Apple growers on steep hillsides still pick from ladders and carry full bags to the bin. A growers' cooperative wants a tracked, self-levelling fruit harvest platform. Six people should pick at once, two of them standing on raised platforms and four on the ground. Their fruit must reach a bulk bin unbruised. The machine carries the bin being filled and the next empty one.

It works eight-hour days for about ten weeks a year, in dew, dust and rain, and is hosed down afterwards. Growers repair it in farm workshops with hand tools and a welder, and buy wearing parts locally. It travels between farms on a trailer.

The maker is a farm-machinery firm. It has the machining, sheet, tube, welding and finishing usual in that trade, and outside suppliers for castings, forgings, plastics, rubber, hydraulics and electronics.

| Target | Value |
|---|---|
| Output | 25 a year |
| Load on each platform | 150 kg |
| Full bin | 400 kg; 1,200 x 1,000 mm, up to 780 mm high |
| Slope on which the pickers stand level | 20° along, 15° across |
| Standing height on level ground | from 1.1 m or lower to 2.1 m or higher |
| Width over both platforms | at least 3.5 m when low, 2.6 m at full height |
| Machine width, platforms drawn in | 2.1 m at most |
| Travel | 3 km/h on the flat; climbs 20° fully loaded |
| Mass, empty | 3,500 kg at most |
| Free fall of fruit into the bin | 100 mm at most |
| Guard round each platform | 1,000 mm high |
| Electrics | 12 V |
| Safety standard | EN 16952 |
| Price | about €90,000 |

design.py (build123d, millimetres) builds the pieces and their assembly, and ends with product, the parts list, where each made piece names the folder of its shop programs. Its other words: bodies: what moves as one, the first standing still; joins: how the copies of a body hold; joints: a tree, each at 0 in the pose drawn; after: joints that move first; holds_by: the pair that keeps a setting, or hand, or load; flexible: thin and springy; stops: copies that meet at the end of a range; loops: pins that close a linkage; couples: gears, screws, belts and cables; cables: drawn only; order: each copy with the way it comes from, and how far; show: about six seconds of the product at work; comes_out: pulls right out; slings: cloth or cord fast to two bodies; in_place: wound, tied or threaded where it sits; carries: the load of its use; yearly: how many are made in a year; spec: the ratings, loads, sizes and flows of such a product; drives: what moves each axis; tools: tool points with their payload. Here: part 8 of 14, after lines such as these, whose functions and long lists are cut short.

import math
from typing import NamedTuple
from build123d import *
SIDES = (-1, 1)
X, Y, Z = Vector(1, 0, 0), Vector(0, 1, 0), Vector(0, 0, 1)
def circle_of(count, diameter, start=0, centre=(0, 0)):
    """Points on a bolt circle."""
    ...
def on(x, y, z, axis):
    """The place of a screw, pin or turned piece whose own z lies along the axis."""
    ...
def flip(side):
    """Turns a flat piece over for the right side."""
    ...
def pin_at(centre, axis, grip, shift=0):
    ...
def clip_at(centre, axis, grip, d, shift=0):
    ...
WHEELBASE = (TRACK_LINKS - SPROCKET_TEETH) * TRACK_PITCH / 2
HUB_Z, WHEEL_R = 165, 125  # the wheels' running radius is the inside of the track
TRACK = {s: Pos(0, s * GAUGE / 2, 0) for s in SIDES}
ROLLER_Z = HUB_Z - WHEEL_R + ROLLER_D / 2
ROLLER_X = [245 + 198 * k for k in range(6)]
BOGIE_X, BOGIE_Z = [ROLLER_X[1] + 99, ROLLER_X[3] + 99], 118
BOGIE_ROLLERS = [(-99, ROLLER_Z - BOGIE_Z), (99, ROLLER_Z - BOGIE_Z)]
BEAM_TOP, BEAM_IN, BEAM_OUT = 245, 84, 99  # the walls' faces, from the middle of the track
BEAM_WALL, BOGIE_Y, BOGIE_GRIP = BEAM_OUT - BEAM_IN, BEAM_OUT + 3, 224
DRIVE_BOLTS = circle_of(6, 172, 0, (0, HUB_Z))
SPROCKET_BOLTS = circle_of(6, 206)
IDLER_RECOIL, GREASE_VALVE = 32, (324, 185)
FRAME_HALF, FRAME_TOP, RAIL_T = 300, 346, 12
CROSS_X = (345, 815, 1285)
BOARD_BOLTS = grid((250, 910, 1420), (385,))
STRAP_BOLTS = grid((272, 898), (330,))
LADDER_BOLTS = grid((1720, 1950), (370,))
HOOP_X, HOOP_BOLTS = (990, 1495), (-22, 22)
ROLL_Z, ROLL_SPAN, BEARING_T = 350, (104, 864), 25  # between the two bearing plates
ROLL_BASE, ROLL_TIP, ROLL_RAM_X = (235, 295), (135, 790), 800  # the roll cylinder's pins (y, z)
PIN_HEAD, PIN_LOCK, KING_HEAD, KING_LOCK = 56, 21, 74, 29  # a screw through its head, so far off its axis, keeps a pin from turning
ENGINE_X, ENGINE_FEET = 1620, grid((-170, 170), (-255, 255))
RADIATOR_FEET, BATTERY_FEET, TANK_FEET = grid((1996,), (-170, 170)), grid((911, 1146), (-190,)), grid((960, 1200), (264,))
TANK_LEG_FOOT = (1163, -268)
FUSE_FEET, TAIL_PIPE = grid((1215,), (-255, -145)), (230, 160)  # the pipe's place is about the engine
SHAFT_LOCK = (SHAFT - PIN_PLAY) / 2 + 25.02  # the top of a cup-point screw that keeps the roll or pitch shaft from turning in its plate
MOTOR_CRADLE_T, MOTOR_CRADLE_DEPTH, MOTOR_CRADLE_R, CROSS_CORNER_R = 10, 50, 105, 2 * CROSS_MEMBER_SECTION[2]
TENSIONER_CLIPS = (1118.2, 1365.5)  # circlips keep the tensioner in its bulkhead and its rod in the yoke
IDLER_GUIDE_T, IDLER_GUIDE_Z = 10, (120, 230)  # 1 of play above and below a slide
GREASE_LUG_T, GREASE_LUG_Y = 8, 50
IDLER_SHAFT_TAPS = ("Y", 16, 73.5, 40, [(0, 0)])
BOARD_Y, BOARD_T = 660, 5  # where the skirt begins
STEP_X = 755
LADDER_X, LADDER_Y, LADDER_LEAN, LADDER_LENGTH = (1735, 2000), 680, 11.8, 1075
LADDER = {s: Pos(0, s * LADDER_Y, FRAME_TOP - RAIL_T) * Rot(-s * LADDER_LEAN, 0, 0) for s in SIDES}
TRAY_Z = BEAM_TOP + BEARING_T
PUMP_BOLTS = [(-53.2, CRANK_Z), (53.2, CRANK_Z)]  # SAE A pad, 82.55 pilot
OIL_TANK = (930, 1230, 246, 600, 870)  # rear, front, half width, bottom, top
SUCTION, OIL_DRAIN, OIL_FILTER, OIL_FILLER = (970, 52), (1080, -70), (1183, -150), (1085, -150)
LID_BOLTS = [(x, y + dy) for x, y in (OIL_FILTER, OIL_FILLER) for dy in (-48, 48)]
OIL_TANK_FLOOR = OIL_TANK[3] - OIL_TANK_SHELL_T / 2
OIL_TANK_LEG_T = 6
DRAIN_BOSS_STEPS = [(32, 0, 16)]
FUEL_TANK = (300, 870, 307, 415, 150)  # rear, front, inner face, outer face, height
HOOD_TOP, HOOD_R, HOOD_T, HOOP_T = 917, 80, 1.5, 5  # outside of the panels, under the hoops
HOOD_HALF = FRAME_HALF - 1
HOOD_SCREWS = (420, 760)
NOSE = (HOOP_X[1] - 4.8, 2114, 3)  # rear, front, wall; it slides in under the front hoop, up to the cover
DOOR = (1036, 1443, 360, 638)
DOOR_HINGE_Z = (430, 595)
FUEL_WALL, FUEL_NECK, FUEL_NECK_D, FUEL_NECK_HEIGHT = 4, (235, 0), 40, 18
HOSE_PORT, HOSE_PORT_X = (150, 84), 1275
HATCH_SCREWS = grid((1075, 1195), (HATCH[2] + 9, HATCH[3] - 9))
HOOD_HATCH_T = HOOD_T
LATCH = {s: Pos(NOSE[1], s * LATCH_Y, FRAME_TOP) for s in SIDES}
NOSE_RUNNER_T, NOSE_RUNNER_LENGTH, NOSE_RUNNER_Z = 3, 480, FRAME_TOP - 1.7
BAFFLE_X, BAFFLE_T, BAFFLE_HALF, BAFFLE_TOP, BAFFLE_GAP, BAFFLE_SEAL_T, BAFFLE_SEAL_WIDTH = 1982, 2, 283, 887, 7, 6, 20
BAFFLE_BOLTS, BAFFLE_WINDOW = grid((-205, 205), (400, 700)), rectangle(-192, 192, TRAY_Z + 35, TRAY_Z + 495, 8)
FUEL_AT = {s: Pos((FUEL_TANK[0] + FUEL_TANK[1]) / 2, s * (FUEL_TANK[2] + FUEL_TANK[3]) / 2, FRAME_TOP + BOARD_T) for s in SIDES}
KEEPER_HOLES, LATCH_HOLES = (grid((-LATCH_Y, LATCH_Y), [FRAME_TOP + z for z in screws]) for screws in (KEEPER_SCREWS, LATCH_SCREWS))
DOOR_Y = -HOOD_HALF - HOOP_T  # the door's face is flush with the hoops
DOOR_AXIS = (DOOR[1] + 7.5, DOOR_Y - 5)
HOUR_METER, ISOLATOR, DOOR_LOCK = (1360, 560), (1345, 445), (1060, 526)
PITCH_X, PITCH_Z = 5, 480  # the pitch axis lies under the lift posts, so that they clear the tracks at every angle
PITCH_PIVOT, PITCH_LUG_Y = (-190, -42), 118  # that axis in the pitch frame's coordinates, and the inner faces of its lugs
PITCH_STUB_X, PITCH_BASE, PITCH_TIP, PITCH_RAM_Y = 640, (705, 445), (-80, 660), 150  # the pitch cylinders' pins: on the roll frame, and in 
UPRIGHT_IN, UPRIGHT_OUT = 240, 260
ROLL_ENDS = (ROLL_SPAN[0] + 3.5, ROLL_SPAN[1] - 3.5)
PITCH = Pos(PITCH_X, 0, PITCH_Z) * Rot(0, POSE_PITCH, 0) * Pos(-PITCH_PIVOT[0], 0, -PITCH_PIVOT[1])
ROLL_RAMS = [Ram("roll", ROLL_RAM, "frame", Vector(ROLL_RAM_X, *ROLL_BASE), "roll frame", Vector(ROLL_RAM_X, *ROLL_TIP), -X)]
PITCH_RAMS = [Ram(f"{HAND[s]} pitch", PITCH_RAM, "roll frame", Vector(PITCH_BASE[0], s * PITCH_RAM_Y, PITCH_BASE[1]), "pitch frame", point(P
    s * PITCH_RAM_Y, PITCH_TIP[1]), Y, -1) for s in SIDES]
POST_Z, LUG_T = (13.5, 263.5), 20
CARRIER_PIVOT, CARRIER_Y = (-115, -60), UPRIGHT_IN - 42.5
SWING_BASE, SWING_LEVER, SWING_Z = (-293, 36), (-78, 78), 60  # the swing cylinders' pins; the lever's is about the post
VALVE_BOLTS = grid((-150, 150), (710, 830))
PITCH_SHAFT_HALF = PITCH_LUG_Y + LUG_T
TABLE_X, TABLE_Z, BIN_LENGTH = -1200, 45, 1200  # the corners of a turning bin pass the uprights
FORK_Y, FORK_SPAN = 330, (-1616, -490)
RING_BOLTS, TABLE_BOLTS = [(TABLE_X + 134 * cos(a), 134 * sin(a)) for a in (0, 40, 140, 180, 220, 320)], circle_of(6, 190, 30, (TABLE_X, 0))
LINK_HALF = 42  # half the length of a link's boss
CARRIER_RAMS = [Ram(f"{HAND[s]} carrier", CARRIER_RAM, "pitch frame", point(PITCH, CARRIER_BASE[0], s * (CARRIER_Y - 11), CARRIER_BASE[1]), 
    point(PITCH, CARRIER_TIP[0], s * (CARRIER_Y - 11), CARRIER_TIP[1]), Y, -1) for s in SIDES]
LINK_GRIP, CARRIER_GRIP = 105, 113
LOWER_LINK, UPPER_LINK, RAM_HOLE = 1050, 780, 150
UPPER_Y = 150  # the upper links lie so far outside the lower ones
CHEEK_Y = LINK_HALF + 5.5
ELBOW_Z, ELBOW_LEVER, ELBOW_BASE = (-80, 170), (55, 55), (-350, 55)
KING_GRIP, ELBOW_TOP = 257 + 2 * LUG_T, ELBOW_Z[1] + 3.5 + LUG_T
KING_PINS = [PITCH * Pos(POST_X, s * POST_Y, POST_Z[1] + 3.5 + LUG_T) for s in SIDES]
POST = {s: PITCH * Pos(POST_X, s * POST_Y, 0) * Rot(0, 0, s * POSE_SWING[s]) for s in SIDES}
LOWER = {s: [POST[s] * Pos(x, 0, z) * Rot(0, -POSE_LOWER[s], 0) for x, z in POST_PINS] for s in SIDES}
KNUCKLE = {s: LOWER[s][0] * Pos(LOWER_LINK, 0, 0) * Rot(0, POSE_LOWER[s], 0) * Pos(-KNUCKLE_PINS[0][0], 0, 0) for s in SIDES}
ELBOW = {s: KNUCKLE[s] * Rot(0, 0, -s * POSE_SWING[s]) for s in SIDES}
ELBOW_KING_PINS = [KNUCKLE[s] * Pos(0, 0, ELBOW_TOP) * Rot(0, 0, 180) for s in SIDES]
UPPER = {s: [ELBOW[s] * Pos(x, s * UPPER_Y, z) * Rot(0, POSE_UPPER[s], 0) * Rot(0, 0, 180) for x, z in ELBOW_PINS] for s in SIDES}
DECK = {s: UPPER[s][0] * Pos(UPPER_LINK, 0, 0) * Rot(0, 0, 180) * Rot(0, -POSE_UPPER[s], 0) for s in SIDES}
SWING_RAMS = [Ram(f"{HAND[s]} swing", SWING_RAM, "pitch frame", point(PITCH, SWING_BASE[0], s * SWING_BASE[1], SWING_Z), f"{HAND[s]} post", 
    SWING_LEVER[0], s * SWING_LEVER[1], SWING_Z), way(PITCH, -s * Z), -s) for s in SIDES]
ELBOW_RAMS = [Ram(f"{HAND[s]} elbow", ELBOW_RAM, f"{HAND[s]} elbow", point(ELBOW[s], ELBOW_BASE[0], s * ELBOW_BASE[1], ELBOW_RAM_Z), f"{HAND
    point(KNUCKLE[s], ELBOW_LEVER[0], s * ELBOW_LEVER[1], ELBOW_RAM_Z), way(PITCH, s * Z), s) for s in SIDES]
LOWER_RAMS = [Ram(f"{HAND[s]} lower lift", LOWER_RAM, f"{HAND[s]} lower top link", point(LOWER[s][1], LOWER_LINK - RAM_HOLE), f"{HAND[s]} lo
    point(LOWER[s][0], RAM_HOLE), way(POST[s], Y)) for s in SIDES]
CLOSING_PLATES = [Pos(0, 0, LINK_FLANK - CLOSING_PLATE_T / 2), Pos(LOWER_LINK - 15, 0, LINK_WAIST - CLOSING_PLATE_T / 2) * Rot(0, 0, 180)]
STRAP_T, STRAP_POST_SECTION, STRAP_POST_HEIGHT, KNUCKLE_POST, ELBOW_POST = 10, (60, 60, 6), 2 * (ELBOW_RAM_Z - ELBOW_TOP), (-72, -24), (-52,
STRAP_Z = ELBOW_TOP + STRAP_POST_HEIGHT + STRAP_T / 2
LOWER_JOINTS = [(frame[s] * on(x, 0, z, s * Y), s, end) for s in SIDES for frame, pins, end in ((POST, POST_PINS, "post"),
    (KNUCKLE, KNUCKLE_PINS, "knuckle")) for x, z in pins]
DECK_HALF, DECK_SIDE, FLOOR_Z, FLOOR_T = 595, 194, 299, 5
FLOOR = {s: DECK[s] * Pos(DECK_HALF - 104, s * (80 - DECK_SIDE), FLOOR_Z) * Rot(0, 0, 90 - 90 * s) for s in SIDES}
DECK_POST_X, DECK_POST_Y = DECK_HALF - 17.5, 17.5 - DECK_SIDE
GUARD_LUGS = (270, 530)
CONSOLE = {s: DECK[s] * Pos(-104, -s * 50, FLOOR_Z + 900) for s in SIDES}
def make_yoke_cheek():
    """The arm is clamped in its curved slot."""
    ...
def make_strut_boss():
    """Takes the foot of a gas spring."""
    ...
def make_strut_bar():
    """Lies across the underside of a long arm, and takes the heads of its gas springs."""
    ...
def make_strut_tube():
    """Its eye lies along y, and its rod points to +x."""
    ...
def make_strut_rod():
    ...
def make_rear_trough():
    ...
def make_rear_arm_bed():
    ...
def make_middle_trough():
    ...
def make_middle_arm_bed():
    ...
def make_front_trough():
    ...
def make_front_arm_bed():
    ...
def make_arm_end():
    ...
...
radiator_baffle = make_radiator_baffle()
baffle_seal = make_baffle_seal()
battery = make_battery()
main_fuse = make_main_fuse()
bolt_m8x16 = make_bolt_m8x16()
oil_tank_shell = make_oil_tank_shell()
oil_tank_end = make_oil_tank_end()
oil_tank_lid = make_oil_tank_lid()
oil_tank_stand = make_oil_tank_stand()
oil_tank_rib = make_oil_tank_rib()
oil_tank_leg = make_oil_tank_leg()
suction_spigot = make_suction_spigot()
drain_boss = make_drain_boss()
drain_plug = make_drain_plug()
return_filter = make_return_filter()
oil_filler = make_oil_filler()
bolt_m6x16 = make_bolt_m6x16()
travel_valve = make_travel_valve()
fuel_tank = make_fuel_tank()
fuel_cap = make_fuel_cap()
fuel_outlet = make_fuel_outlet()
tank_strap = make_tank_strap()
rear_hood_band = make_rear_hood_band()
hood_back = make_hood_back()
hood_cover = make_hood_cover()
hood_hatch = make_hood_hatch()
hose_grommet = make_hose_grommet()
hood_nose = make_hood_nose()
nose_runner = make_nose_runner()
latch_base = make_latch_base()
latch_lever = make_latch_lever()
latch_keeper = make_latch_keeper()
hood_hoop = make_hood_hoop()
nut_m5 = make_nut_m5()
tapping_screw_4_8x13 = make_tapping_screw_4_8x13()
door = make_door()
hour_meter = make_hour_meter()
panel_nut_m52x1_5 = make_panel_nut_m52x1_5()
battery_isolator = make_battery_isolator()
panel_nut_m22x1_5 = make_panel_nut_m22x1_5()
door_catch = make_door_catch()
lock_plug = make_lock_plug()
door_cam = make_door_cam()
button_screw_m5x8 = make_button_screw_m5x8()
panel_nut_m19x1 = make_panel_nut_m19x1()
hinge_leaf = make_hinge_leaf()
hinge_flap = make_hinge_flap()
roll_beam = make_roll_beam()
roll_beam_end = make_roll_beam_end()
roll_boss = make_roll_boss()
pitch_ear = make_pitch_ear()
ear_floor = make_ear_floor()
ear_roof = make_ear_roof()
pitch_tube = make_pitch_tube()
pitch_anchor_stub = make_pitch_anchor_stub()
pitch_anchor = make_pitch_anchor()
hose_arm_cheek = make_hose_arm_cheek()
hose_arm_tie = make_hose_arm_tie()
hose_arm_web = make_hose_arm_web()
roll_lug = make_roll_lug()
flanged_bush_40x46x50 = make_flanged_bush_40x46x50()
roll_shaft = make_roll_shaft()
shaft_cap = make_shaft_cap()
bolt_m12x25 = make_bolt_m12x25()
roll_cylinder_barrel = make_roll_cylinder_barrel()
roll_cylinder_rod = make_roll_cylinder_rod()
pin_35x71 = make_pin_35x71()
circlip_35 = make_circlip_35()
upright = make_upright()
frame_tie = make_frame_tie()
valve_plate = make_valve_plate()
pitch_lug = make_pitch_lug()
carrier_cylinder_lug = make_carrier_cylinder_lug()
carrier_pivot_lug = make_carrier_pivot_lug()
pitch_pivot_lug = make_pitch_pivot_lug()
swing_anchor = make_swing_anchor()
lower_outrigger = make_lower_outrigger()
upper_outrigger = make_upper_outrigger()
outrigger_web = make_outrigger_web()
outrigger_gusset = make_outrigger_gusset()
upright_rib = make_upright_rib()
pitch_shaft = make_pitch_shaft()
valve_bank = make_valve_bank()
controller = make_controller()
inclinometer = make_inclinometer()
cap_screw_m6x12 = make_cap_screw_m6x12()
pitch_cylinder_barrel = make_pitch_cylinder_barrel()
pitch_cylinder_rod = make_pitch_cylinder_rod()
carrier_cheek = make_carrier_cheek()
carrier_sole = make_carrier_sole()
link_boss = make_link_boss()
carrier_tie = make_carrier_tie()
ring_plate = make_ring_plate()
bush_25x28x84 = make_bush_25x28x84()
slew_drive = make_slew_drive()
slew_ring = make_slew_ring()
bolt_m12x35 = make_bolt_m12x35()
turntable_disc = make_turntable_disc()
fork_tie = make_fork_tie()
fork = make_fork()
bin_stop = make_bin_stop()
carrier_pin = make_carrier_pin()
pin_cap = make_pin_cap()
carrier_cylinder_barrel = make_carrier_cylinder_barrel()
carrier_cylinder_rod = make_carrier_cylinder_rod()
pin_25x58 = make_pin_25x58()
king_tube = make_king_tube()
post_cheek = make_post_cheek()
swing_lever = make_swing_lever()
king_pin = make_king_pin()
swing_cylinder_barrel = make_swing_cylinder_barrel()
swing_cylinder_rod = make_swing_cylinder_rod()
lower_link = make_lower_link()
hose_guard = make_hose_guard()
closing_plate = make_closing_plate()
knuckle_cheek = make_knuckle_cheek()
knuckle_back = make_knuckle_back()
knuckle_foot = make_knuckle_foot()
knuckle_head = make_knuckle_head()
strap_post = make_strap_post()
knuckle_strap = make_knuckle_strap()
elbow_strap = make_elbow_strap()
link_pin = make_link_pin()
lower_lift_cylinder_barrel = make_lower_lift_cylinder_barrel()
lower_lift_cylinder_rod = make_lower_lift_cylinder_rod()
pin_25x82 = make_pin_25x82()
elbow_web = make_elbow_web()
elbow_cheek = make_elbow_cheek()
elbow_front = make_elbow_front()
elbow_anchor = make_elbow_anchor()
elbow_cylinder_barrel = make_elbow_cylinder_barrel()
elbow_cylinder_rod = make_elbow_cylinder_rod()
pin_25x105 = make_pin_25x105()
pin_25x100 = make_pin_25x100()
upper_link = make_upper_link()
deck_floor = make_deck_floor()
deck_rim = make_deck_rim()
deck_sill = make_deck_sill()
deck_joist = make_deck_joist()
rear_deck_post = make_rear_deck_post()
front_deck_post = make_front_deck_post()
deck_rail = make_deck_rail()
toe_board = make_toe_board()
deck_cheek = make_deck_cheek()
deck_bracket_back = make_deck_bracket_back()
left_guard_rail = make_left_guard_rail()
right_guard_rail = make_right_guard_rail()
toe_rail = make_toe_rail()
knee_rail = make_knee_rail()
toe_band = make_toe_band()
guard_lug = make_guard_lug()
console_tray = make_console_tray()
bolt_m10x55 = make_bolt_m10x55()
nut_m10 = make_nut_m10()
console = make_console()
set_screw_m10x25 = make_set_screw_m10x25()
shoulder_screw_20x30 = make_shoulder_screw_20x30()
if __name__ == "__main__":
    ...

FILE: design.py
    yoke_cheek = make_yoke_cheek()
    strut_boss = make_strut_boss()
    strut_bar = make_strut_bar()
    strut_tube = make_strut_tube()
    strut_rod = make_strut_rod()
    rear_trough = make_rear_trough()
    rear_arm_bed = make_rear_arm_bed()
    middle_trough = make_middle_trough()
    middle_arm_bed = make_middle_arm_bed()
    front_trough = make_front_trough()
    front_arm_bed = make_front_arm_bed()
    arm_end = make_arm_end()
    arm_spacer = make_arm_spacer()
    clamp_sleeve = make_clamp_sleeve()
    arm_pad = make_arm_pad()
    arm_handle = make_arm_handle()
    arm_roller = make_arm_roller()
    tail_shaft = make_tail_shaft()
    tail_roller = make_tail_roller()
    rear_arm_belt = make_rear_arm_belt()
    rear_arm_edging = make_rear_arm_edging()
    middle_arm_belt = make_middle_arm_belt()
    middle_arm_edging = make_middle_arm_edging()
    front_arm_belt = make_front_arm_belt()
    front_arm_edging = make_front_arm_edging()
    arm_lining = make_arm_lining()
    shoulder_screw_12x10 = make_shoulder_screw_12x10()
    carriage_bolt = make_carriage_bolt()
    clamping_lever = make_clamping_lever()
    set_screw_m8x20 = make_set_screw_m8x20()
    box_bracket = make_box_bracket()
    control_box = make_control_box()
    driver_board = make_driver_board()
    cap_screw_m3x8 = make_cap_screw_m3x8()
    cable_gland = make_cable_gland()
    panel_nut_m20x1_5 = make_panel_nut_m20x1_5()
    box_lid = make_box_lid()
    toggle_switch = make_toggle_switch()
    panel_nut_m12x1 = make_panel_nut_m12x1()
    stop_button = make_stop_button()
    cap_screw_m5x16 = make_cap_screw_m5x16()
    assembly = Compound(children=[
        # Undercarriage
        *[Pos(x, 0, BEAM_TOP - 30) * cross_member for x in CROSS_X],  # Cross member
        *[Pos(x - CROSS_X[0], 0, BEAM_TOP - 30) * chassis_floor for x in CROSS_X[:2]],  # Chassis floor
        Pos() * right_frame_rail,  # Right frame rail
        Pos() * left_frame_rail,  # Left frame rail
        Pos(ROLL_SPAN[0] - BEARING_T / 2, 0, 0) * rear_bearing_plate,  # Rear bearing plate
        Pos(ROLL_SPAN[1] + BEARING_T / 2, 0, 0) * front_bearing_plate,  # Front bearing plate
        *[Pos(ROLL_RAM_X + dx, 0, 0) * roll_anchor for dx in (-28, 28)],  # Roll anchor
        Pos(0, 0, BEAM_TOP + BEARING_T / 2) * engine_tray,  # Engine tray
        Pos() * bumper,  # Bumper
        *[TRACK[s] * Pos(0, -s * (BEAM_IN + BEAM_WALL / 2), 0) * inner_beam_wall for s in SIDES],  # Inner beam wall
        *[TRACK[s] * Pos(0, -s * (BEAM_OUT + MOTOR_CRADLE_DEPTH / 2), 0) * motor_cradle for s in SIDES],  # Motor cradle
        *[TRACK[s] * Pos(0, s * (BEAM_IN + BEAM_WALL / 2), 0) * outer_beam_wall for s in SIDES],  # Outer beam wall
        *[TRACK[s] * Pos(0, 0, BEAM_TOP - 2 - BEAM_WALL / 2) * beam_top for s in SIDES],  # Beam top
        *[TRACK[s] * Pos(x, 0, 0) * beam_bulkhead for s in SIDES for x in (185, 1125)],  # Beam bulkhead
        *[TRACK[s] * Pos(0, t * (BEAM_IN - IDLER_GUIDE_T / 2), z) * idler_guide for s in SIDES for t in SIDES for z in IDLER_GUIDE_Z],  # Idler guide
        *[TRACK[s] * Pos(GREASE_VALVE[0], s * GREASE_LUG_Y, GREASE_VALVE[1]) * grease_lug for s in SIDES],  # Grease lug
        *[TRACK[s] * on(GREASE_VALVE[0], s * (GREASE_LUG_Y + GREASE_LUG_T / 2), GREASE_VALVE[1], s * Y) * grease_valve for s in SIDES],  # Grease valve
        *[TRACK[s] * on(x, 0, BOGIE_Z, Y) * bogie_boss for s in SIDES for x in BOGIE_X],  # Bogie boss
        *[TRACK[s] * on(x, t * (BOGIE_Y - 40.5), BOGIE_Z, t * Y) * bush_25x28x40 for s in SIDES for x in BOGIE_X for t in SIDES],  # Bush 25x28x40
        *[TRACK[s] * Pos(x, t * (BEAM_OUT + 5), 0) * roller_pad for s in SIDES for x in ROLLER_X[::5] for t in SIDES],  # Roller pad
        *[TRACK[s] * Pos(x, 0, ROLLER_Z) * track_roller_shaft for s in SIDES for x in ROLLER_X[::5]],  # Track roller shaft
        *[TRACK[s] * Pos(x + dx, 0, ROLLER_Z) * track_roller_shaft for s in SIDES for k, x in enumerate(BOGIE_X) for dx in (-99, 99)],  # Track roller shaft
        *[TRACK[s] * Pos(x, 0, ROLLER_Z) * track_roller for s in SIDES for k, x in enumerate(ROLLER_X[::5])],  # Track roller
        *[TRACK[s] * Pos(x + dx, 0, ROLLER_Z) * track_roller for s in SIDES for k, x in enumerate(BOGIE_X) for dx in (-99, 99)],  # Track roller
        *[TRACK[s] * on(x, t * (BEAM_OUT + 10), ROLLER_Z, t * Y) * bolt_m16x30 for s in SIDES for x in ROLLER_X[::5] for t in SIDES],  # Bolt M16x30
        *[TRACK[s] * Pos(x, 0, BOGIE_Z) * Pos(0, t * (BOGIE_Y + 5), 0) * bogie_plate for s in SIDES for k, x in enumerate(BOGIE_X) for t in SIDES],  # Bogie plate
        *[TRACK[s] * Pos(x, 0, BOGIE_Z) * on(dx, t * BEAM_OUT, dz, t * Y) * washer_m16 for s in SIDES for k, x in enumerate(BOGIE_X) for dx, dz in BOGIE_ROLLERS for t in SIDES],  # Washer M16
        *[TRACK[s] * Pos(x, 0, BOGIE_Z) * on(dx, t * (BOGIE_Y + 10),
            dz, t * Y) * bolt_m16x35 for s in SIDES for k, x in enumerate(BOGIE_X) for dx, dz in BOGIE_ROLLERS for t in SIDES],  # Bolt M16x35
        *[TRACK[s] * Pos(x, 0, BOGIE_Z) * pin_at(Vector(), s * Y, BOGIE_GRIP) * pin_25x224 for s in SIDES for k, x in enumerate(BOGIE_X)],  # Pin 25x224
        *[TRACK[s] * Pos(x, 0, BOGIE_Z) * clip_at(Vector(), s * Y, BOGIE_GRIP, 25) * circlip_25 for s in SIDES for k, x in enumerate(BOGIE_X)],  # Circlip 25
        *[TRACK[s] * Pos(0, 0, 185) * track_tensioner for s in SIDES],  # Track tensioner
        *[TRACK[s] * Pos(0, 0, 185) * track_tensioner_rod for s in SIDES],  # Track tensioner rod
        *[TRACK[s] * on(x + 0.05, 0, 185, X) * circlip_25 for x in TENSIONER_CLIPS for s in SIDES],  # Circlip 25
        *[TRACK[s] * Pos(1360, 0, 0) * idler_yoke for s in SIDES],  # Idler yoke
        *[TRACK[s] * Pos(0, t * 78.5, 0) * idler_slide for s in SIDES for t in SIDES],  # Idler slide
        *[TRACK[s] * Pos(WHEELBASE, 0, HUB_Z) * idler_shaft for s in SIDES],  # Idler shaft
        *[TRACK[s] * Pos(WHEELBASE, 0, HUB_Z) * idler for s in SIDES],  # Idler
        *[TRACK[s] * on(WHEELBASE, t * (IDLER_SHAFT_TAPS[2] + 30), HUB_Z, t * Y) * shoulder_screw_20x30 for s in SIDES for t in SIDES],  # Shoulder screw 20x30
        *[TRACK[s] * on(0, 0, HUB_Z, s * Y) * travel_motor for s in SIDES],  # Travel motor
        *[TRACK[s] * on(0, 0, HUB_Z, s * Y) * drive_hub for s in SIDES],  # Drive hub
        *[TRACK[s] * on(x, -s * BEAM_OUT, z, -s * Y) * bolt_m12x30 for s in SIDES for x, z in DRIVE_BOLTS],  # Bolt M12x30
        *[TRACK[s] * on(0, 0, HUB_Z, s * Y) * sprocket for s in SIDES],  # Sprocket
        *[TRACK[s] * on(x, s * 10, HUB_Z + z, s * Y) * cap_screw_m12x35 for s in SIDES for x, z in SPROCKET_BOLTS],  # Cap screw M12x35
        *[TRACK[s] * on(0, -s * 154, HUB_Z, s * Y) * motor_guard for s in SIDES],  # Motor guard
        *[TRACK[s] * on(x, -s * 158, HUB_Z + z, -s * Y) * bolt_m8x20 for s in SIDES for x, z in circle_of(3, 100)],  # Bolt M8x20
        *[TRACK[s] * rubber_track for s in SIDES],  # Rubber track
        # Running boards and ladders
        *[Pos() * right_running_board for s in (-1,)],  # Right running board
        *[Pos() * left_running_board for s in (1,)],  # Left running board
        *[Pos(STEP_X, s * (BOARD_Y + 64), 0) * step_piece for s in SIDES],  # Step
        *[Pos(STEP_X + t * 322, 0, 0) * Rot(0, 0, 90 - 90 * s) * step_hanger for s in SIDES for t in SIDES],  # Step hanger
        *[Pos(x, s * y, FRAME_TOP + BOARD_T) * tank_cleat for s in SIDES for x in (380, 790) for y in (FUEL_TANK[2] - 3, FUEL_TANK[3] + 3)],  # Tank cleat
        *[Pos(x, s * y, FRAME_TOP + BOARD_T) * bolt_m10x20 for s in SIDES for x, y in BOARD_BOLTS],  # Bolt M10x20
        *[Pos(0, 0, FRAME_TOP - 1.5 * RAIL_T) * flip(s) * foot_plate for s in SIDES],  # Foot plate
        *[Pos(0, s * LADDER_Y, FRAME_TOP - 2 * RAIL_T - 20) * foot_plate_edge for s in SIDES],  # Foot plate edge
        *[Pos(x, s * (LADDER_Y - 180), FRAME_TOP - 2 * RAIL_T - 20) * foot_plate_bearer for s in SIDES for x in (2000,)],  # Foot plate bearer
        *[LADDER[s] * Pos(x, 0, 0) * Rot(0, 0, 90 * s) * ladder_stile for s in SIDES for x in LADDER_X],  # Ladder stile
        *[LADDER[s] * Pos(0, 0, z) * ladder_rung for s in SIDES for z in (142, 390)],  # Ladder rung
        *[LADDER[s] * Pos(0, 0, LADDER_LENGTH + 16) * flip(s) * ladder_top_rail for s in SIDES],  # Ladder top rail
        *[LADDER[s] * on(x, y, LADDER_LENGTH + 16, axis) * rail_cap for s in SIDES for x, y, axis in ((1689, 0, X), (2150, -131 * s, Y))],  # Rail cap
        *[Pos(x, s * y, FRAME_TOP) * cap_screw_m10x30 for s in SIDES for x, y in LADDER_BOLTS],  # Cap screw M10x30
        # Engine bay
        Pos(ENGINE_X, 0, TRAY_Z) * engine,  # Engine
        Pos(ENGINE_X, 0, TRAY_Z) * pump_stack,  # Pump stack
        *[Pos(ENGINE_X, 0, TRAY_Z) * on(-302, y, z, -X) * cap_screw_m10x30 for y, z in PUMP_BOLTS],  # Cap screw M10x30
        *[Pos(ENGINE_X, 0, TRAY_Z) * Pos(x, y, 10) * bolt_m12x30 for x, y in ENGINE_FEET],  # Bolt M12x30
        Pos(0, 0, TRAY_Z) * radiator,  # Radiator
        *[Pos(0, 0, TRAY_Z) * Pos(x, y, 5) * bolt_m8x20 for x, y in RADIATOR_FEET],  # Bolt M8x20
        Pos(BAFFLE_X + BAFFLE_T / 2, 0, 0) * radiator_baffle,  # Radiator baffle
        Pos(BAFFLE_X + BAFFLE_T + BAFFLE_SEAL_T / 2, 0, 0) * baffle_seal,  # Baffle seal
        *[on(BAFFLE_X + BAFFLE_T, y, z, X) * bolt_m6x16 for y, z in BAFFLE_BOLTS],  # Bolt M6x16
        Pos(0, 0, TRAY_Z) * battery,  # Battery
        *[Pos(0, 0, TRAY_Z) * Pos(x, y, 5) * bolt_m8x20 for x, y in BATTERY_FEET],  # Bolt M8x20
        Pos(0, 0, TRAY_Z) * main_fuse,  # Main fuse
        *[Pos(0, 0, TRAY_Z) * Pos(x, y, 5) * bolt_m8x16 for x, y in FUSE_FEET],  # Bolt M8x16
        Pos() * oil_tank_shell,  # Oil tank shell
        *[Pos(x, 0, 0) * oil_tank_end for x in (OIL_TANK[0] + 6, OIL_TANK[1] - 6)],  # Oil tank end
        Pos(0, 0, OIL_TANK[4]) * oil_tank_lid,  # Oil tank lid
        Pos() * oil_tank_stand,  # Oil tank stand
        Pos(OIL_TANK[0] + 9, 0, 0) * oil_tank_rib,  # Oil tank rib
        Pos() * oil_tank_leg,  # Oil tank leg
        Pos(*SUCTION, 0) * suction_spigot,  # Suction spigot
        on(*OIL_DRAIN, OIL_TANK_FLOOR, -Z) * drain_boss,  # Drain boss
        on(*OIL_DRAIN, OIL_TANK_FLOOR - DRAIN_BOSS_STEPS[0][2], -Z) * drain_plug,  # Drain plug
        Pos(*OIL_FILTER, OIL_TANK[4] + 3) * return_filter,  # Return filter
        Pos(*OIL_FILLER, OIL_TANK[4] + 3) * oil_filler,  # Oil filler
        *[Pos(x, y, OIL_TANK[4] + 11) * bolt_m6x16 for x, y in LID_BOLTS],  # Bolt M6x16
        Pos() * travel_valve,  # Travel valve
        *[on(x, 147, 435, -Y) * bolt_m8x20 for x in (1010, 1150)],  # Bolt M8x20
        *[Pos(x, y, TRAY_Z + 6) * bolt_m8x20 for x, y in TANK_FEET],  # Bolt M8x20
        Pos(*TANK_LEG_FOOT, TRAY_Z + OIL_TANK_LEG_T) * bolt_m8x20,  # Bolt M8x20
        # Fuel tanks and hood
        *[FUEL_AT[s] * fuel_tank for s in SIDES],  # Fuel tank
        *[FUEL_AT[s] * Pos(*FUEL_NECK, FUEL_TANK[4] + FUEL_NECK_HEIGHT) * fuel_cap for s in SIDES],  # Fuel cap
        *[FUEL_AT[s] * Pos(0, 0, FUEL_TANK[4]) * fuel_outlet for s in SIDES],  # Fuel outlet
        *[Pos(0, s * STRAP_BOLTS[0][1], FRAME_TOP + BOARD_T) * tank_strap for s in SIDES],  # Tank strap
        *[Pos(x, s * y, FRAME_TOP + BOARD_T + 2) * bolt_m8x20 for s in SIDES for x, y in STRAP_BOLTS],  # Bolt M8x20
        Pos() * rear_hood_band,  # Rear hood band
        Pos(916, 0, 0) * hood_back,  # Hood back
        Pos() * hood_cover,  # Hood cover
        Pos(HOSE_PORT_X, 0, HOOD_TOP) * hose_grommet,  # Hose grommet
        Pos(0, 0, HOOD_TOP + HOOD_HATCH_T / 2) * hood_hatch,  # Hood hatch

        *[Pos(x, y, HOOD_TOP + HOOD_HATCH_T) * tapping_screw_4_8x13 for x, y in HATCH_SCREWS],  # Tapping screw 4.8x13
        Pos() * hood_nose,  # Hood nose
        Pos(HOOP_X[1], 0, 0) * hood_hoop,  # Hood hoop
        *[Pos(NOSE[0] + NOSE_RUNNER_LENGTH / 2, 0, 0) * Rot(0, 0, 90 - 90 * s) * nose_runner for s in SIDES],  # Nose runner
        *[LATCH[s] * latch_base for s in SIDES],  # Latch base
        *[LATCH[s] * latch_lever for s in SIDES],  # Latch lever
        *[LATCH[s] * latch_keeper for s in SIDES],  # Latch keeper
        *[on(NOSE[1] + 3, y, z, X) * button_screw_m5x8 for y, z in LATCH_HOLES],  # Button screw M5x8
        *[on(NOSE[1] + 2, y, z, X) * cap_screw_m5x16 for y, z in KEEPER_HOLES],  # Cap screw M5x16
        *[on(NOSE[1] - NOSE[2], y, z, -X) * nut_m5 for y, z in KEEPER_HOLES],  # Nut M5
        Pos(HOOP_X[0], 0, 0) * hood_hoop,  # Hood hoop
        *[on(HOOP_X[0] - 22, s * (HOOD_HALF + HOOP_T), z, s * Y) * tapping_screw_4_8x13 for s in SIDES for z in HOOD_SCREWS],  # Tapping screw 4.8x13
        *[Pos(x + dx, s * 335, FRAME_TOP + HOOP_T) * bolt_m8x16 for x in HOOP_X for dx in HOOP_BOLTS for s in SIDES],  # Bolt M8x16
        *[on(x, s * (HOOD_HALF + HOOP_T),
            z, s * Y) * tapping_screw_4_8x13 for x in (HOOP_X[0] + 22, HOOP_X[1] - 22) for s in SIDES for z in HOOD_SCREWS if s > 0 or z > DOOR[3]],  # Tapping screw 4.8x13
        Pos(0, DOOR_Y + 1, 0) * door,  # Door
        on(HOUR_METER[0], DOOR_Y, HOUR_METER[1], -Y) * hour_meter,  # Hour meter
        on(HOUR_METER[0], DOOR_Y + 2, HOUR_METER[1], Y) * panel_nut_m52x1_5,  # Panel nut M52x1.5
        on(ISOLATOR[0], DOOR_Y, ISOLATOR[1], -Y) * battery_isolator,  # Battery isolator
        on(ISOLATOR[0], DOOR_Y + 2, ISOLATOR[1], Y) * panel_nut_m22x1_5,  # Panel nut M22x1.5
        on(DOOR_LOCK[0], DOOR_Y, DOOR_LOCK[1], -Y) * door_catch,  # Door catch
        on(DOOR_LOCK[0], DOOR_Y, DOOR_LOCK[1], -Y) * lock_plug,  # Lock plug
        on(DOOR_LOCK[0], DOOR_Y, DOOR_LOCK[1], -Y) * door_cam,  # Door cam
        on(DOOR_LOCK[0], DOOR_Y + 18.1, DOOR_LOCK[1], Y) * button_screw_m5x8,  # Button screw M5x8
        on(DOOR_LOCK[0], DOOR_Y + 2, DOOR_LOCK[1], Y) * panel_nut_m19x1,  # Panel nut M19x1
        *[Pos(*DOOR_AXIS, z) * hinge_leaf for z in DOOR_HINGE_Z],  # Hinge leaf
        *[Pos(*DOOR_AXIS, z) * hinge_flap for z in DOOR_HINGE_Z],  # Hinge flap
        *[Pos(*DOOR_AXIS, z) * on(-17, 2, dz, -Y) * tapping_screw_4_8x13 for z in DOOR_HINGE_Z for dz in (-22, 22)],  # Tapping screw 4.8x13
        *[Pos(*DOOR_AXIS, z) * on(16.5, 2, dz, -Y) * button_screw_m5x8 for z in DOOR_HINGE_Z for dz in (-22, 22)],  # Button screw M5x8
        # Roll frame
        Pos(0, 0, ROLL_Z) * roll_beam,  # Roll beam
        *[Pos(x, 0, ROLL_Z) * roll_beam_end for x in (ROLL_ENDS[0] + 6, ROLL_ENDS[1] - 6)],  # Roll beam end
        *[on(x, 0, ROLL_Z, t * X) * roll_boss for x, t in zip(ROLL_ENDS, SIDES)],  # Roll boss
        *[Pos(0, s * 70, 0) * pitch_ear for s in SIDES],  # Pitch ear
        Pos(0, 0, ROLL_Z + 66) * ear_floor,  # Ear floor
        Pos(PITCH_X, 0, PITCH_Z) * Rot(0, 24, 0) * Pos(0, 0, 46) * ear_roof,  # Ear roof
        on(PITCH_X, 0, PITCH_Z, Y) * pitch_tube,  # Pitch tube
        *[Pos(PITCH_STUB_X, s * 130, ROLL_Z) * pitch_anchor_stub for s in SIDES],  # Pitch anchor stub
        *[Pos(PITCH_STUB_X, s * PITCH_RAM_Y + t * 28, ROLL_Z) * pitch_anchor for s in SIDES for t in SIDES],  # Pitch anchor
        *[Pos(0, s * 70, 0) * hose_arm_cheek for s in SIDES],  # Hose arm cheek
        *[Pos(x, 0, z) * hose_arm_tie for x, z in ((1205, 1087), (900, 1050), (735, 700))],  # Hose arm tie
        *[Pos(ROLL_RAM_X + dx, 0, 0) * hose_arm_web for dx in (-28, 28)],  # Hose arm web
        *[Pos(ROLL_RAM_X + dx, 0, 0) * roll_lug for dx in (-28, 28)],  # Roll lug
        *[on(x, 0, ROLL_Z, t * X) * flanged_bush_40x46x50 for x, t in zip(ROLL_ENDS, SIDES)],  # Flanged bush 40x46x50
        *[on(PITCH_X, s * (PITCH_LUG_Y - 3.5), PITCH_Z, s * Y) * flanged_bush_40x46x50 for s in SIDES],  # Flanged bush 40x46x50
        Pos(0, 0, ROLL_Z) * roll_shaft,  # Roll shaft
        Pos(ROLL_SPAN[1] + BEARING_T / 2, 0, ROLL_Z + SHAFT_LOCK) * set_screw_m10x25,  # Set screw M10x25
        *[Pos(0, 0, ROLL_Z) * on(x + (BEARING_T + 4) * t, 0, 0, t * X) * shaft_cap for x, t in zip(ROLL_SPAN, SIDES)],  # Shaft cap
        *[Pos(0, 0, ROLL_Z) * on(x + (BEARING_T + 8) * t, 0, 0, t * X) * bolt_m12x25 for x, t in zip(ROLL_SPAN, SIDES)],  # Bolt M12x25
        *[r.barrel * roll_cylinder_barrel for r in ROLL_RAMS],  # Roll cylinder barrel
        *[r.rod * roll_cylinder_rod for r in ROLL_RAMS],  # Roll cylinder rod
        *[pin_at(r.base, r.outboard, 71) * pin_35x71 for r in ROLL_RAMS],  # Pin 35x71
        *[clip_at(r.base, r.outboard, 71, 35) * circlip_35 for r in ROLL_RAMS],  # Circlip 35
        *[pin_at(r.tip, r.outboard, 71) * pin_35x71 for r in ROLL_RAMS],  # Pin 35x71
        *[clip_at(r.tip, r.outboard, 71, 35) * circlip_35 for r in ROLL_RAMS],  # Circlip 35
        # Pitch frame, in its own coordinates
        *[PITCH * Pos(0, s * (UPRIGHT_IN + 10), 0) * upright for s in SIDES],  # Upright
        *[PITCH * Pos(x, 0, z) * frame_tie for x, z in ((-180, 68), (-175, 590), (-310, 965))],  # Frame tie
        PITCH * Pos(-190, 0, 0) * valve_plate,  # Valve plate
        *[PITCH * Pos(0, s * PITCH_RAM_Y + t * 28, 0) * pitch_lug for s in SIDES for t in SIDES],  # Pitch lug
        *[PITCH * Pos(0, s * (CARRIER_Y - 11) + t * 23, 0) * carrier_cylinder_lug for s in SIDES for t in SIDES],  # Carrier cylinder lug
        *[PITCH * Pos(0, s * (CARRIER_Y - 46.5), 0) * carrier_pivot_lug for s in SIDES],  # Carrier pivot lug
        *[PITCH * Pos(0, s * (PITCH_LUG_Y + LUG_T / 2), 0) * pitch_pivot_lug for s in SIDES],  # Pitch pivot lug
        *[PITCH * Pos(0, 0, SWING_Z + t * 23) * swing_anchor for t in SIDES],  # Swing anchor
        *[PITCH * Pos(0, 0, POST_Z[0] - 3.5 - LUG_T / 2) * flip(s) * lower_outrigger for s in SIDES],  # Lower outrigger
        *[PITCH * Pos(0, 0, POST_Z[1] + 3.5 + LUG_T / 2) * flip(s) * upper_outrigger for s in SIDES],  # Upper outrigger
        *[PITCH * Pos(-185, s * (UPRIGHT_OUT + 72), 0) * outrigger_web for s in SIDES],  # Outrigger web
        *[PITCH * Pos(-215, s * UPRIGHT_OUT, POST_Z[1] + 3.5 + LUG_T) * Rot(0, 0, 90 - 90 * s) * outrigger_gusset for s in SIDES],  # Outrigger gusset
        *[PITCH * Pos(-160, s * (UPRIGHT_OUT + 15), 0) * upright_rib for s in SIDES],  # Upright rib
        PITCH * Pos(PITCH_PIVOT[0], 0, PITCH_PIVOT[1]) * pitch_shaft,  # Pitch shaft
        *[PITCH * on(PITCH_PIVOT[0], s * (PITCH_LUG_Y + LUG_T / 2), PITCH_PIVOT[1] - SHAFT_LOCK, -Z) * set_screw_m10x25 for s in SIDES],  # Set screw M10x25
        *[PITCH * Pos(PITCH_PIVOT[0], 0, PITCH_PIVOT[1]) * on(0, s * (PITCH_SHAFT_HALF + 4), 0, s * Y) * shaft_cap for s in SIDES],  # Shaft cap
        *[PITCH * Pos(PITCH_PIVOT[0], 0, PITCH_PIVOT[1]) * on(0, s * (PITCH_SHAFT_HALF + 8), 0, s * Y) * bolt_m12x25 for s in SIDES],  # Bolt M12x25
        PITCH * valve_bank,  # Valve bank
        *[PITCH * on(-202, y, z, -X) * bolt_m8x16 for y, z in VALVE_BOLTS],  # Bolt M8x16
        PITCH * controller,  # Controller
        PITCH * inclinometer,  # Inclinometer
        *[PITCH * on(-181, y, 770, X) * cap_screw_m6x12 for y in (-90, 90, 170, 220)],  # Cap screw M6x12
        *[r.barrel * pitch_cylinder_barrel for r in PITCH_RAMS],  # Pitch cylinder barrel
        *[r.rod * pitch_cylinder_rod for r in PITCH_RAMS],  # Pitch cylinder rod
        *[pin_at(r.base, -r.outboard, 71) * pin_35x71 for r in PITCH_RAMS],  # Pin 35x71
        *[clip_at(r.base, -r.outboard, 71, 35) * circlip_35 for r in PITCH_RAMS],  # Circlip 35
        *[pin_at(r.tip, r.outboard, 71) * pin_35x71 for r in PITCH_RAMS],  # Pin 35x71
        *[clip_at(r.tip, r.outboard, 71, 35) * circlip_35 for r in PITCH_RAMS],  # Circlip 35
        # Bin carrier
        *[PITCH * Pos(0, s * (CARRIER_Y - 11) + t * 23, 0) * carrier_cheek for s in SIDES for t in SIDES],  # Carrier cheek
        *[PITCH * Pos(0, s * (CARRIER_Y - 11), 0) * carrier_sole for s in SIDES],  # Carrier sole
        *[PITCH * on(CARRIER_PIVOT[0], s * CARRIER_Y, CARRIER_PIVOT[1], Y) * link_boss for s in SIDES],  # Link boss
        PITCH * Pos(-440, 0, -30) * carrier_tie,  # Carrier tie
        PITCH * Pos(0, 0, TABLE_Z - 7.5) * ring_plate,  # Ring plate
        *[PITCH * on(CARRIER_PIVOT[0], s * (CARRIER_Y - LINK_HALF), CARRIER_PIVOT[1], s * Y) * bush_25x28x84 for s in SIDES],  # Bush 25x28x84
        PITCH * slew_drive,  # Slew drive
        PITCH * slew_ring,  # Slew ring
        *[PITCH * on(x, y, TABLE_Z - 15, -Z) * bolt_m12x35 for x, y in RING_BOLTS],  # Bolt M12x35
        PITCH * Pos(0, 0, TABLE_Z + 55) * turntable_disc,  # Turntable disc
        *[PITCH * Pos(TABLE_X + t * 150, 0, TABLE_Z + 90) * fork_tie for t in SIDES],  # Fork tie
        *[PITCH * Pos(0, s * FORK_Y, 0) * fork for s in SIDES],  # Fork
        *[PITCH * Pos(TABLE_X + BIN_LENGTH / 2, s * FORK_Y, 165) * bin_stop for s in SIDES],  # Bin stop
        *[PITCH * Pos(x, y, TABLE_Z + 65) * bolt_m12x35 for x, y in TABLE_BOLTS],  # Bolt M12x35
        *[PITCH * on(CARRIER_PIVOT[0], s * UPRIGHT_OUT, CARRIER_PIVOT[1], s * Y) * carrier_pin for s in SIDES],  # Carrier pin
        *[PITCH * on(CARRIER_PIVOT[0], s * UPRIGHT_OUT, CARRIER_PIVOT[1], s * Y) * Pos(0, 0, -CARRIER_GRIP - 2.5) * pin_cap for s in SIDES],  # Pin cap
        *[PITCH * on(CARRIER_PIVOT[0], s * UPRIGHT_OUT, CARRIER_PIVOT[1], s * Y) * on(0, 0, -CARRIER_GRIP - 5, -Z) * bolt_m10x20 for s in SIDES],  # Bolt M10x20
        *[r.barrel * carrier_cylinder_barrel for r in CARRIER_RAMS],  # Carrier cylinder barrel
        *[r.rod * carrier_cylinder_rod for r in CARRIER_RAMS],  # Carrier cylinder rod
        *[pin_at(r.base, r.outboard, 58) * pin_25x58 for r in CARRIER_RAMS],  # Pin 25x58
        *[clip_at(r.base, r.outboard, 58, 25) * circlip_25 for r in CARRIER_RAMS],  # Circlip 25
        *[pin_at(r.tip, r.outboard, 58) * pin_25x58 for r in CARRIER_RAMS],  # Pin 25x58
        *[clip_at(r.tip, r.outboard, 58, 25) * circlip_25 for r in CARRIER_RAMS],  # Circlip 25
        # Platforms: a boom that swings on its post, two parallelograms, and an elbow that turns back by as much
        *[POST[s] * Pos(0, 0, POST_Z[0]) * king_tube for s in SIDES],  # King tube
        *[POST[s] * Pos(0, t * CHEEK_Y, 0) * post_cheek for s in SIDES for t in SIDES],  # Post cheek
        *[POST[s] * Pos(0, 0, SWING_Z + t * 23) * flip(s) * swing_lever for s in SIDES for t in SIDES],  # Swing lever
        *[POST[s] * on(0, 0, z, t * Z) * flanged_bush_40x46x50 for s in SIDES for z, t in zip(POST_Z, SIDES)],  # Flanged bush 40x46x50
        *[at * king_pin for at in KING_PINS],  # King pin
        *[at * Pos(KING_LOCK, 0, 6) * bolt_m8x16 for at in KING_PINS],  # Bolt M8x16
        *[POST[s] * Pos(0, 0, POST_Z[1] + 3.5 + LUG_T) * Pos(0, 0, -KING_GRIP - 4) * shaft_cap for s in SIDES],  # Shaft cap
        *[POST[s] * Pos(0, 0, POST_Z[1] + 3.5 + LUG_T) * on(0, 0, -KING_GRIP - 8, -Z) * bolt_m12x25 for s in SIDES],  # Bolt M12x25
        *[r.barrel * swing_cylinder_barrel for r in SWING_RAMS],  # Swing cylinder barrel
        *[r.rod * swing_cylinder_rod for r in SWING_RAMS],  # Swing cylinder rod
        *[pin_at(r.base, r.outboard, 58) * pin_25x58 for r in SWING_RAMS],  # Pin 25x58
        *[clip_at(r.base, r.outboard, 58, 25) * circlip_25 for r in SWING_RAMS],  # Circlip 25
        *[pin_at(r.tip, r.outboard, 58) * pin_25x58 for r in SWING_RAMS],  # Pin 25x58
        *[clip_at(r.tip, r.outboard, 58, 25) * circlip_25 for r in SWING_RAMS],  # Circlip 25
        *[LOWER[s][k] * Pos(k * LOWER_LINK, 0, 0) * Rot(0, 180 * k, 0) * lower_link for s in SIDES for k in (0, 1)],  # Lower link
        *[LOWER[s][k] * on(x, 0, 0, Y) * link_boss for s in SIDES for k in (0, 1) for x in (0, LOWER_LINK)],  # Link boss
        *[LOWER[s][k] * hose_guard for s in SIDES for k in (0, 1) for _ in [0] if k == 0],  # Hose guard
        *[LOWER[s][0] * at * closing_plate for s in SIDES for at in CLOSING_PLATES],  # Closing plate
        *[LOWER[s][k] * on(x, -LINK_HALF, 0, Y) * bush_25x28x84 for s in SIDES for k in (0, 1) for x in (0, LOWER_LINK)],  # Bush 25x28x84
        *[KNUCKLE[s] * Pos(0, t * CHEEK_Y, 0) * knuckle_cheek for s in SIDES for t in SIDES],  # Knuckle cheek
        *[KNUCKLE[s] * Pos(-56, 0, 0) * knuckle_back for s in SIDES],  # Knuckle back
        *[KNUCKLE[s] * Pos(0, 0, ELBOW_Z[0] - 3.5 - LUG_T / 2) * knuckle_foot for s in SIDES],  # Knuckle foot
        *[KNUCKLE[s] * Pos(0, 0, ELBOW_TOP - LUG_T / 2) * flip(s) * knuckle_head for s in SIDES],  # Knuckle head
        *[KNUCKLE[s] * Pos(KNUCKLE_POST[0], s * KNUCKLE_POST[1], ELBOW_TOP) * strap_post for s in SIDES],  # Strap post
        *[KNUCKLE[s] * Pos(0, 0, STRAP_Z) * flip(s) * knuckle_strap for s in SIDES],  # Knuckle strap
        *[at * Pos(0, 0, -LINK_GRIP / 2) * Rot(180, 0, 0) * link_pin for at, s, end in LOWER_JOINTS],  # Link pin
        *[at * Pos(PIN_LOCK, 0, -LINK_GRIP / 2 - 5) * Rot(180, 0, 0) * cap_screw_m6x12 for at, s, end in LOWER_JOINTS],  # Cap screw M6x12
        *[at * Pos(0, 0, LINK_GRIP / 2 + 2.5) * pin_cap for at, s, end in LOWER_JOINTS],  # Pin cap
        *[at * Pos(0, 0, LINK_GRIP / 2 + 5) * bolt_m10x20 for at, s, end in LOWER_JOINTS],  # Bolt M10x20
        *[r.barrel * lower_lift_cylinder_barrel for r in LOWER_RAMS],  # Lower lift cylinder barrel
        *[r.rod * lower_lift_cylinder_rod for r in LOWER_RAMS],  # Lower lift cylinder rod
        *[pin_at(r.base, r.outboard, 82) * pin_25x82 for r in LOWER_RAMS],  # Pin 25x82
        *[clip_at(r.base, r.outboard, 82, 25) * circlip_25 for r in LOWER_RAMS],  # Circlip 25
        *[pin_at(r.tip, r.outboard, 82) * pin_25x82 for r in LOWER_RAMS],  # Pin 25x82
        *[clip_at(r.tip, r.outboard, 82, 25) * circlip_25 for r in LOWER_RAMS],  # Circlip 25
        *[ELBOW[s] * Pos(0, 0, ELBOW_Z[0]) * king_tube for s in SIDES],  # King tube
        *[ELBOW[s] * Pos(0, 0, z) * flip(s) * elbow_web for s in SIDES for z in (-55, 125)],  # Elbow web
        *[ELBOW[s] * Pos(0, s * UPPER_Y + t * CHEEK_Y, 0) * elbow_cheek for s in SIDES for t in SIDES],  # Elbow cheek
        *[ELBOW[s] * Pos(-8, s * UPPER_Y, 0) * elbow_front for s in SIDES],  # Elbow front
        *[ELBOW[s] * Pos(0, 0, ELBOW_TOP - 12.5) * flip(s) * elbow_anchor for s in SIDES],  # Elbow anchor
        *[ELBOW[s] * Pos(ELBOW_POST[0], s * ELBOW_POST[1], ELBOW_TOP) * strap_post for s in SIDES],  # Strap post
        *[ELBOW[s] * Pos(0, 0, STRAP_Z) * flip(s) * elbow_strap for s in SIDES],  # Elbow strap
        *[ELBOW[s] * on(0, 0, z, t * Z) * flanged_bush_40x46x50 for s in SIDES for z, t in zip(ELBOW_Z, SIDES)],  # Flanged bush 40x46x50
        *[at * king_pin for at in ELBOW_KING_PINS],  # King pin
        *[at * Pos(KING_LOCK, 0, 6) * bolt_m8x16 for at in ELBOW_KING_PINS],  # Bolt M8x16
        *[KNUCKLE[s] * Pos(0, 0, ELBOW_Z[1] + 3.5 + LUG_T) * Pos(0, 0, -KING_GRIP - 4) * shaft_cap for s in SIDES],  # Shaft cap
        *[KNUCKLE[s] * Pos(0, 0, ELBOW_Z[1] + 3.5 + LUG_T) * on(0, 0, -KING_GRIP - 8, -Z) * bolt_m12x25 for s in SIDES],  # Bolt M12x25
        *[r.barrel * elbow_cylinder_barrel for r in ELBOW_RAMS],  # Elbow cylinder barrel
        *[r.rod * elbow_cylinder_rod for r in ELBOW_RAMS],  # Elbow cylinder rod
        *[pin_at(r.base, r.outboard, 105, -7.5) * pin_25x105 for r in ELBOW_RAMS],  # Pin 25x105
        *[clip_at(r.base, r.outboard, 105, 25, -7.5) * circlip_25 for r in ELBOW_RAMS],  # Circlip 25
        *[pin_at(r.tip, r.outboard, 100, -5) * pin_25x100 for r in ELBOW_RAMS],  # Pin 25x100
        *[clip_at(r.tip, r.outboard, 100, 25, -5) * circlip_25 for r in ELBOW_RAMS],  # Circlip 25
        *[UPPER[s][k] * Pos(k * UPPER_LINK, 0, 0) * Rot(0, 180 * k, 0) * upper_link for s in SIDES for k in (0, 1)],  # Upper link
        *[UPPER[s][k] * on(x, 0, 0, Y) * link_boss for s in SIDES for k in (0, 1) for x in (0, UPPER_LINK)],  # Link boss
        *[UPPER[s][k] * on(x, -LINK_HALF, 0, Y) * bush_25x28x84 for s in SIDES for k in (0, 1) for x in (0, UPPER_LINK)],  # Bush 25x28x84
        # Decks; the floor's frame has y outward and z = 0 on the floor
        *[FLOOR[s] * Pos(0, 0, -FLOOR_T / 2) * deck_floor for s in SIDES],  # Deck floor
        *[FLOOR[s] * deck_rim for s in SIDES],  # Deck rim
        *[FLOOR[s] * Pos(0, DECK_POST_Y, -27.5) * deck_sill for s in SIDES],  # Deck sill
        *[FLOOR[s] * Pos(x, 0, -20 - FLOOR_T) * deck_joist for s in SIDES for x in (-420, 0, 420)],  # Deck joist
        *[FLOOR[s] * Pos(-s * DECK_POST_X, DECK_POST_Y, 0) * rear_deck_post for s in SIDES],  # Rear deck post
        *[FLOOR[s] * Pos(s * DECK_POST_X, DECK_POST_Y, 0) * front_deck_post for s in SIDES],  # Front deck post
        *[FLOOR[s] * Pos(0, DECK_POST_Y, z) * deck_rail for s in SIDES for z in (175, 590)],  # Deck rail
        *[FLOOR[s] * Pos(0, DECK_POST_Y, 0) * toe_board for s in SIDES],  # Toe board
        *[DECK[s] * Pos(0, t * CHEEK_Y, 0) * deck_cheek for s in SIDES for t in SIDES],  # Deck cheek
        *[DECK[s] * Pos(-114, 0, 0) * deck_bracket_back for s in SIDES],  # Deck bracket back
        *[FLOOR[s] * left_guard_rail for s in (1,)],  # Left guard rail
        *[FLOOR[s] * right_guard_rail for s in (-1,)],  # Right guard rail
        *[FLOOR[s] * toe_rail for s in SIDES],  # Toe rail
        *[FLOOR[s] * knee_rail for s in SIDES],  # Knee rail
        *[FLOOR[s] * toe_band for s in SIDES],  # Toe band
        *[FLOOR[s] * Pos(t * (DECK_HALF + 2.5), 0, z) * guard_lug for s in SIDES for t in SIDES for z in GUARD_LUGS],  # Guard lug
        *[CONSOLE[s] * console_tray for s in SIDES],  # Console tray
        *[FLOOR[s] * on(t * (DECK_HALF + 5), DECK_POST_Y, z, t * X) * bolt_m10x55 for s in SIDES for t in SIDES for z in GUARD_LUGS],  # Bolt M10x55
        *[FLOOR[s] * on(t * (DECK_HALF - 35), DECK_POST_Y, z, -t * X) * nut_m10 for s in SIDES for t in SIDES for z in GUARD_LUGS],  # Nut M10
        *[CONSOLE[s] * console for s in SIDES],  # Console
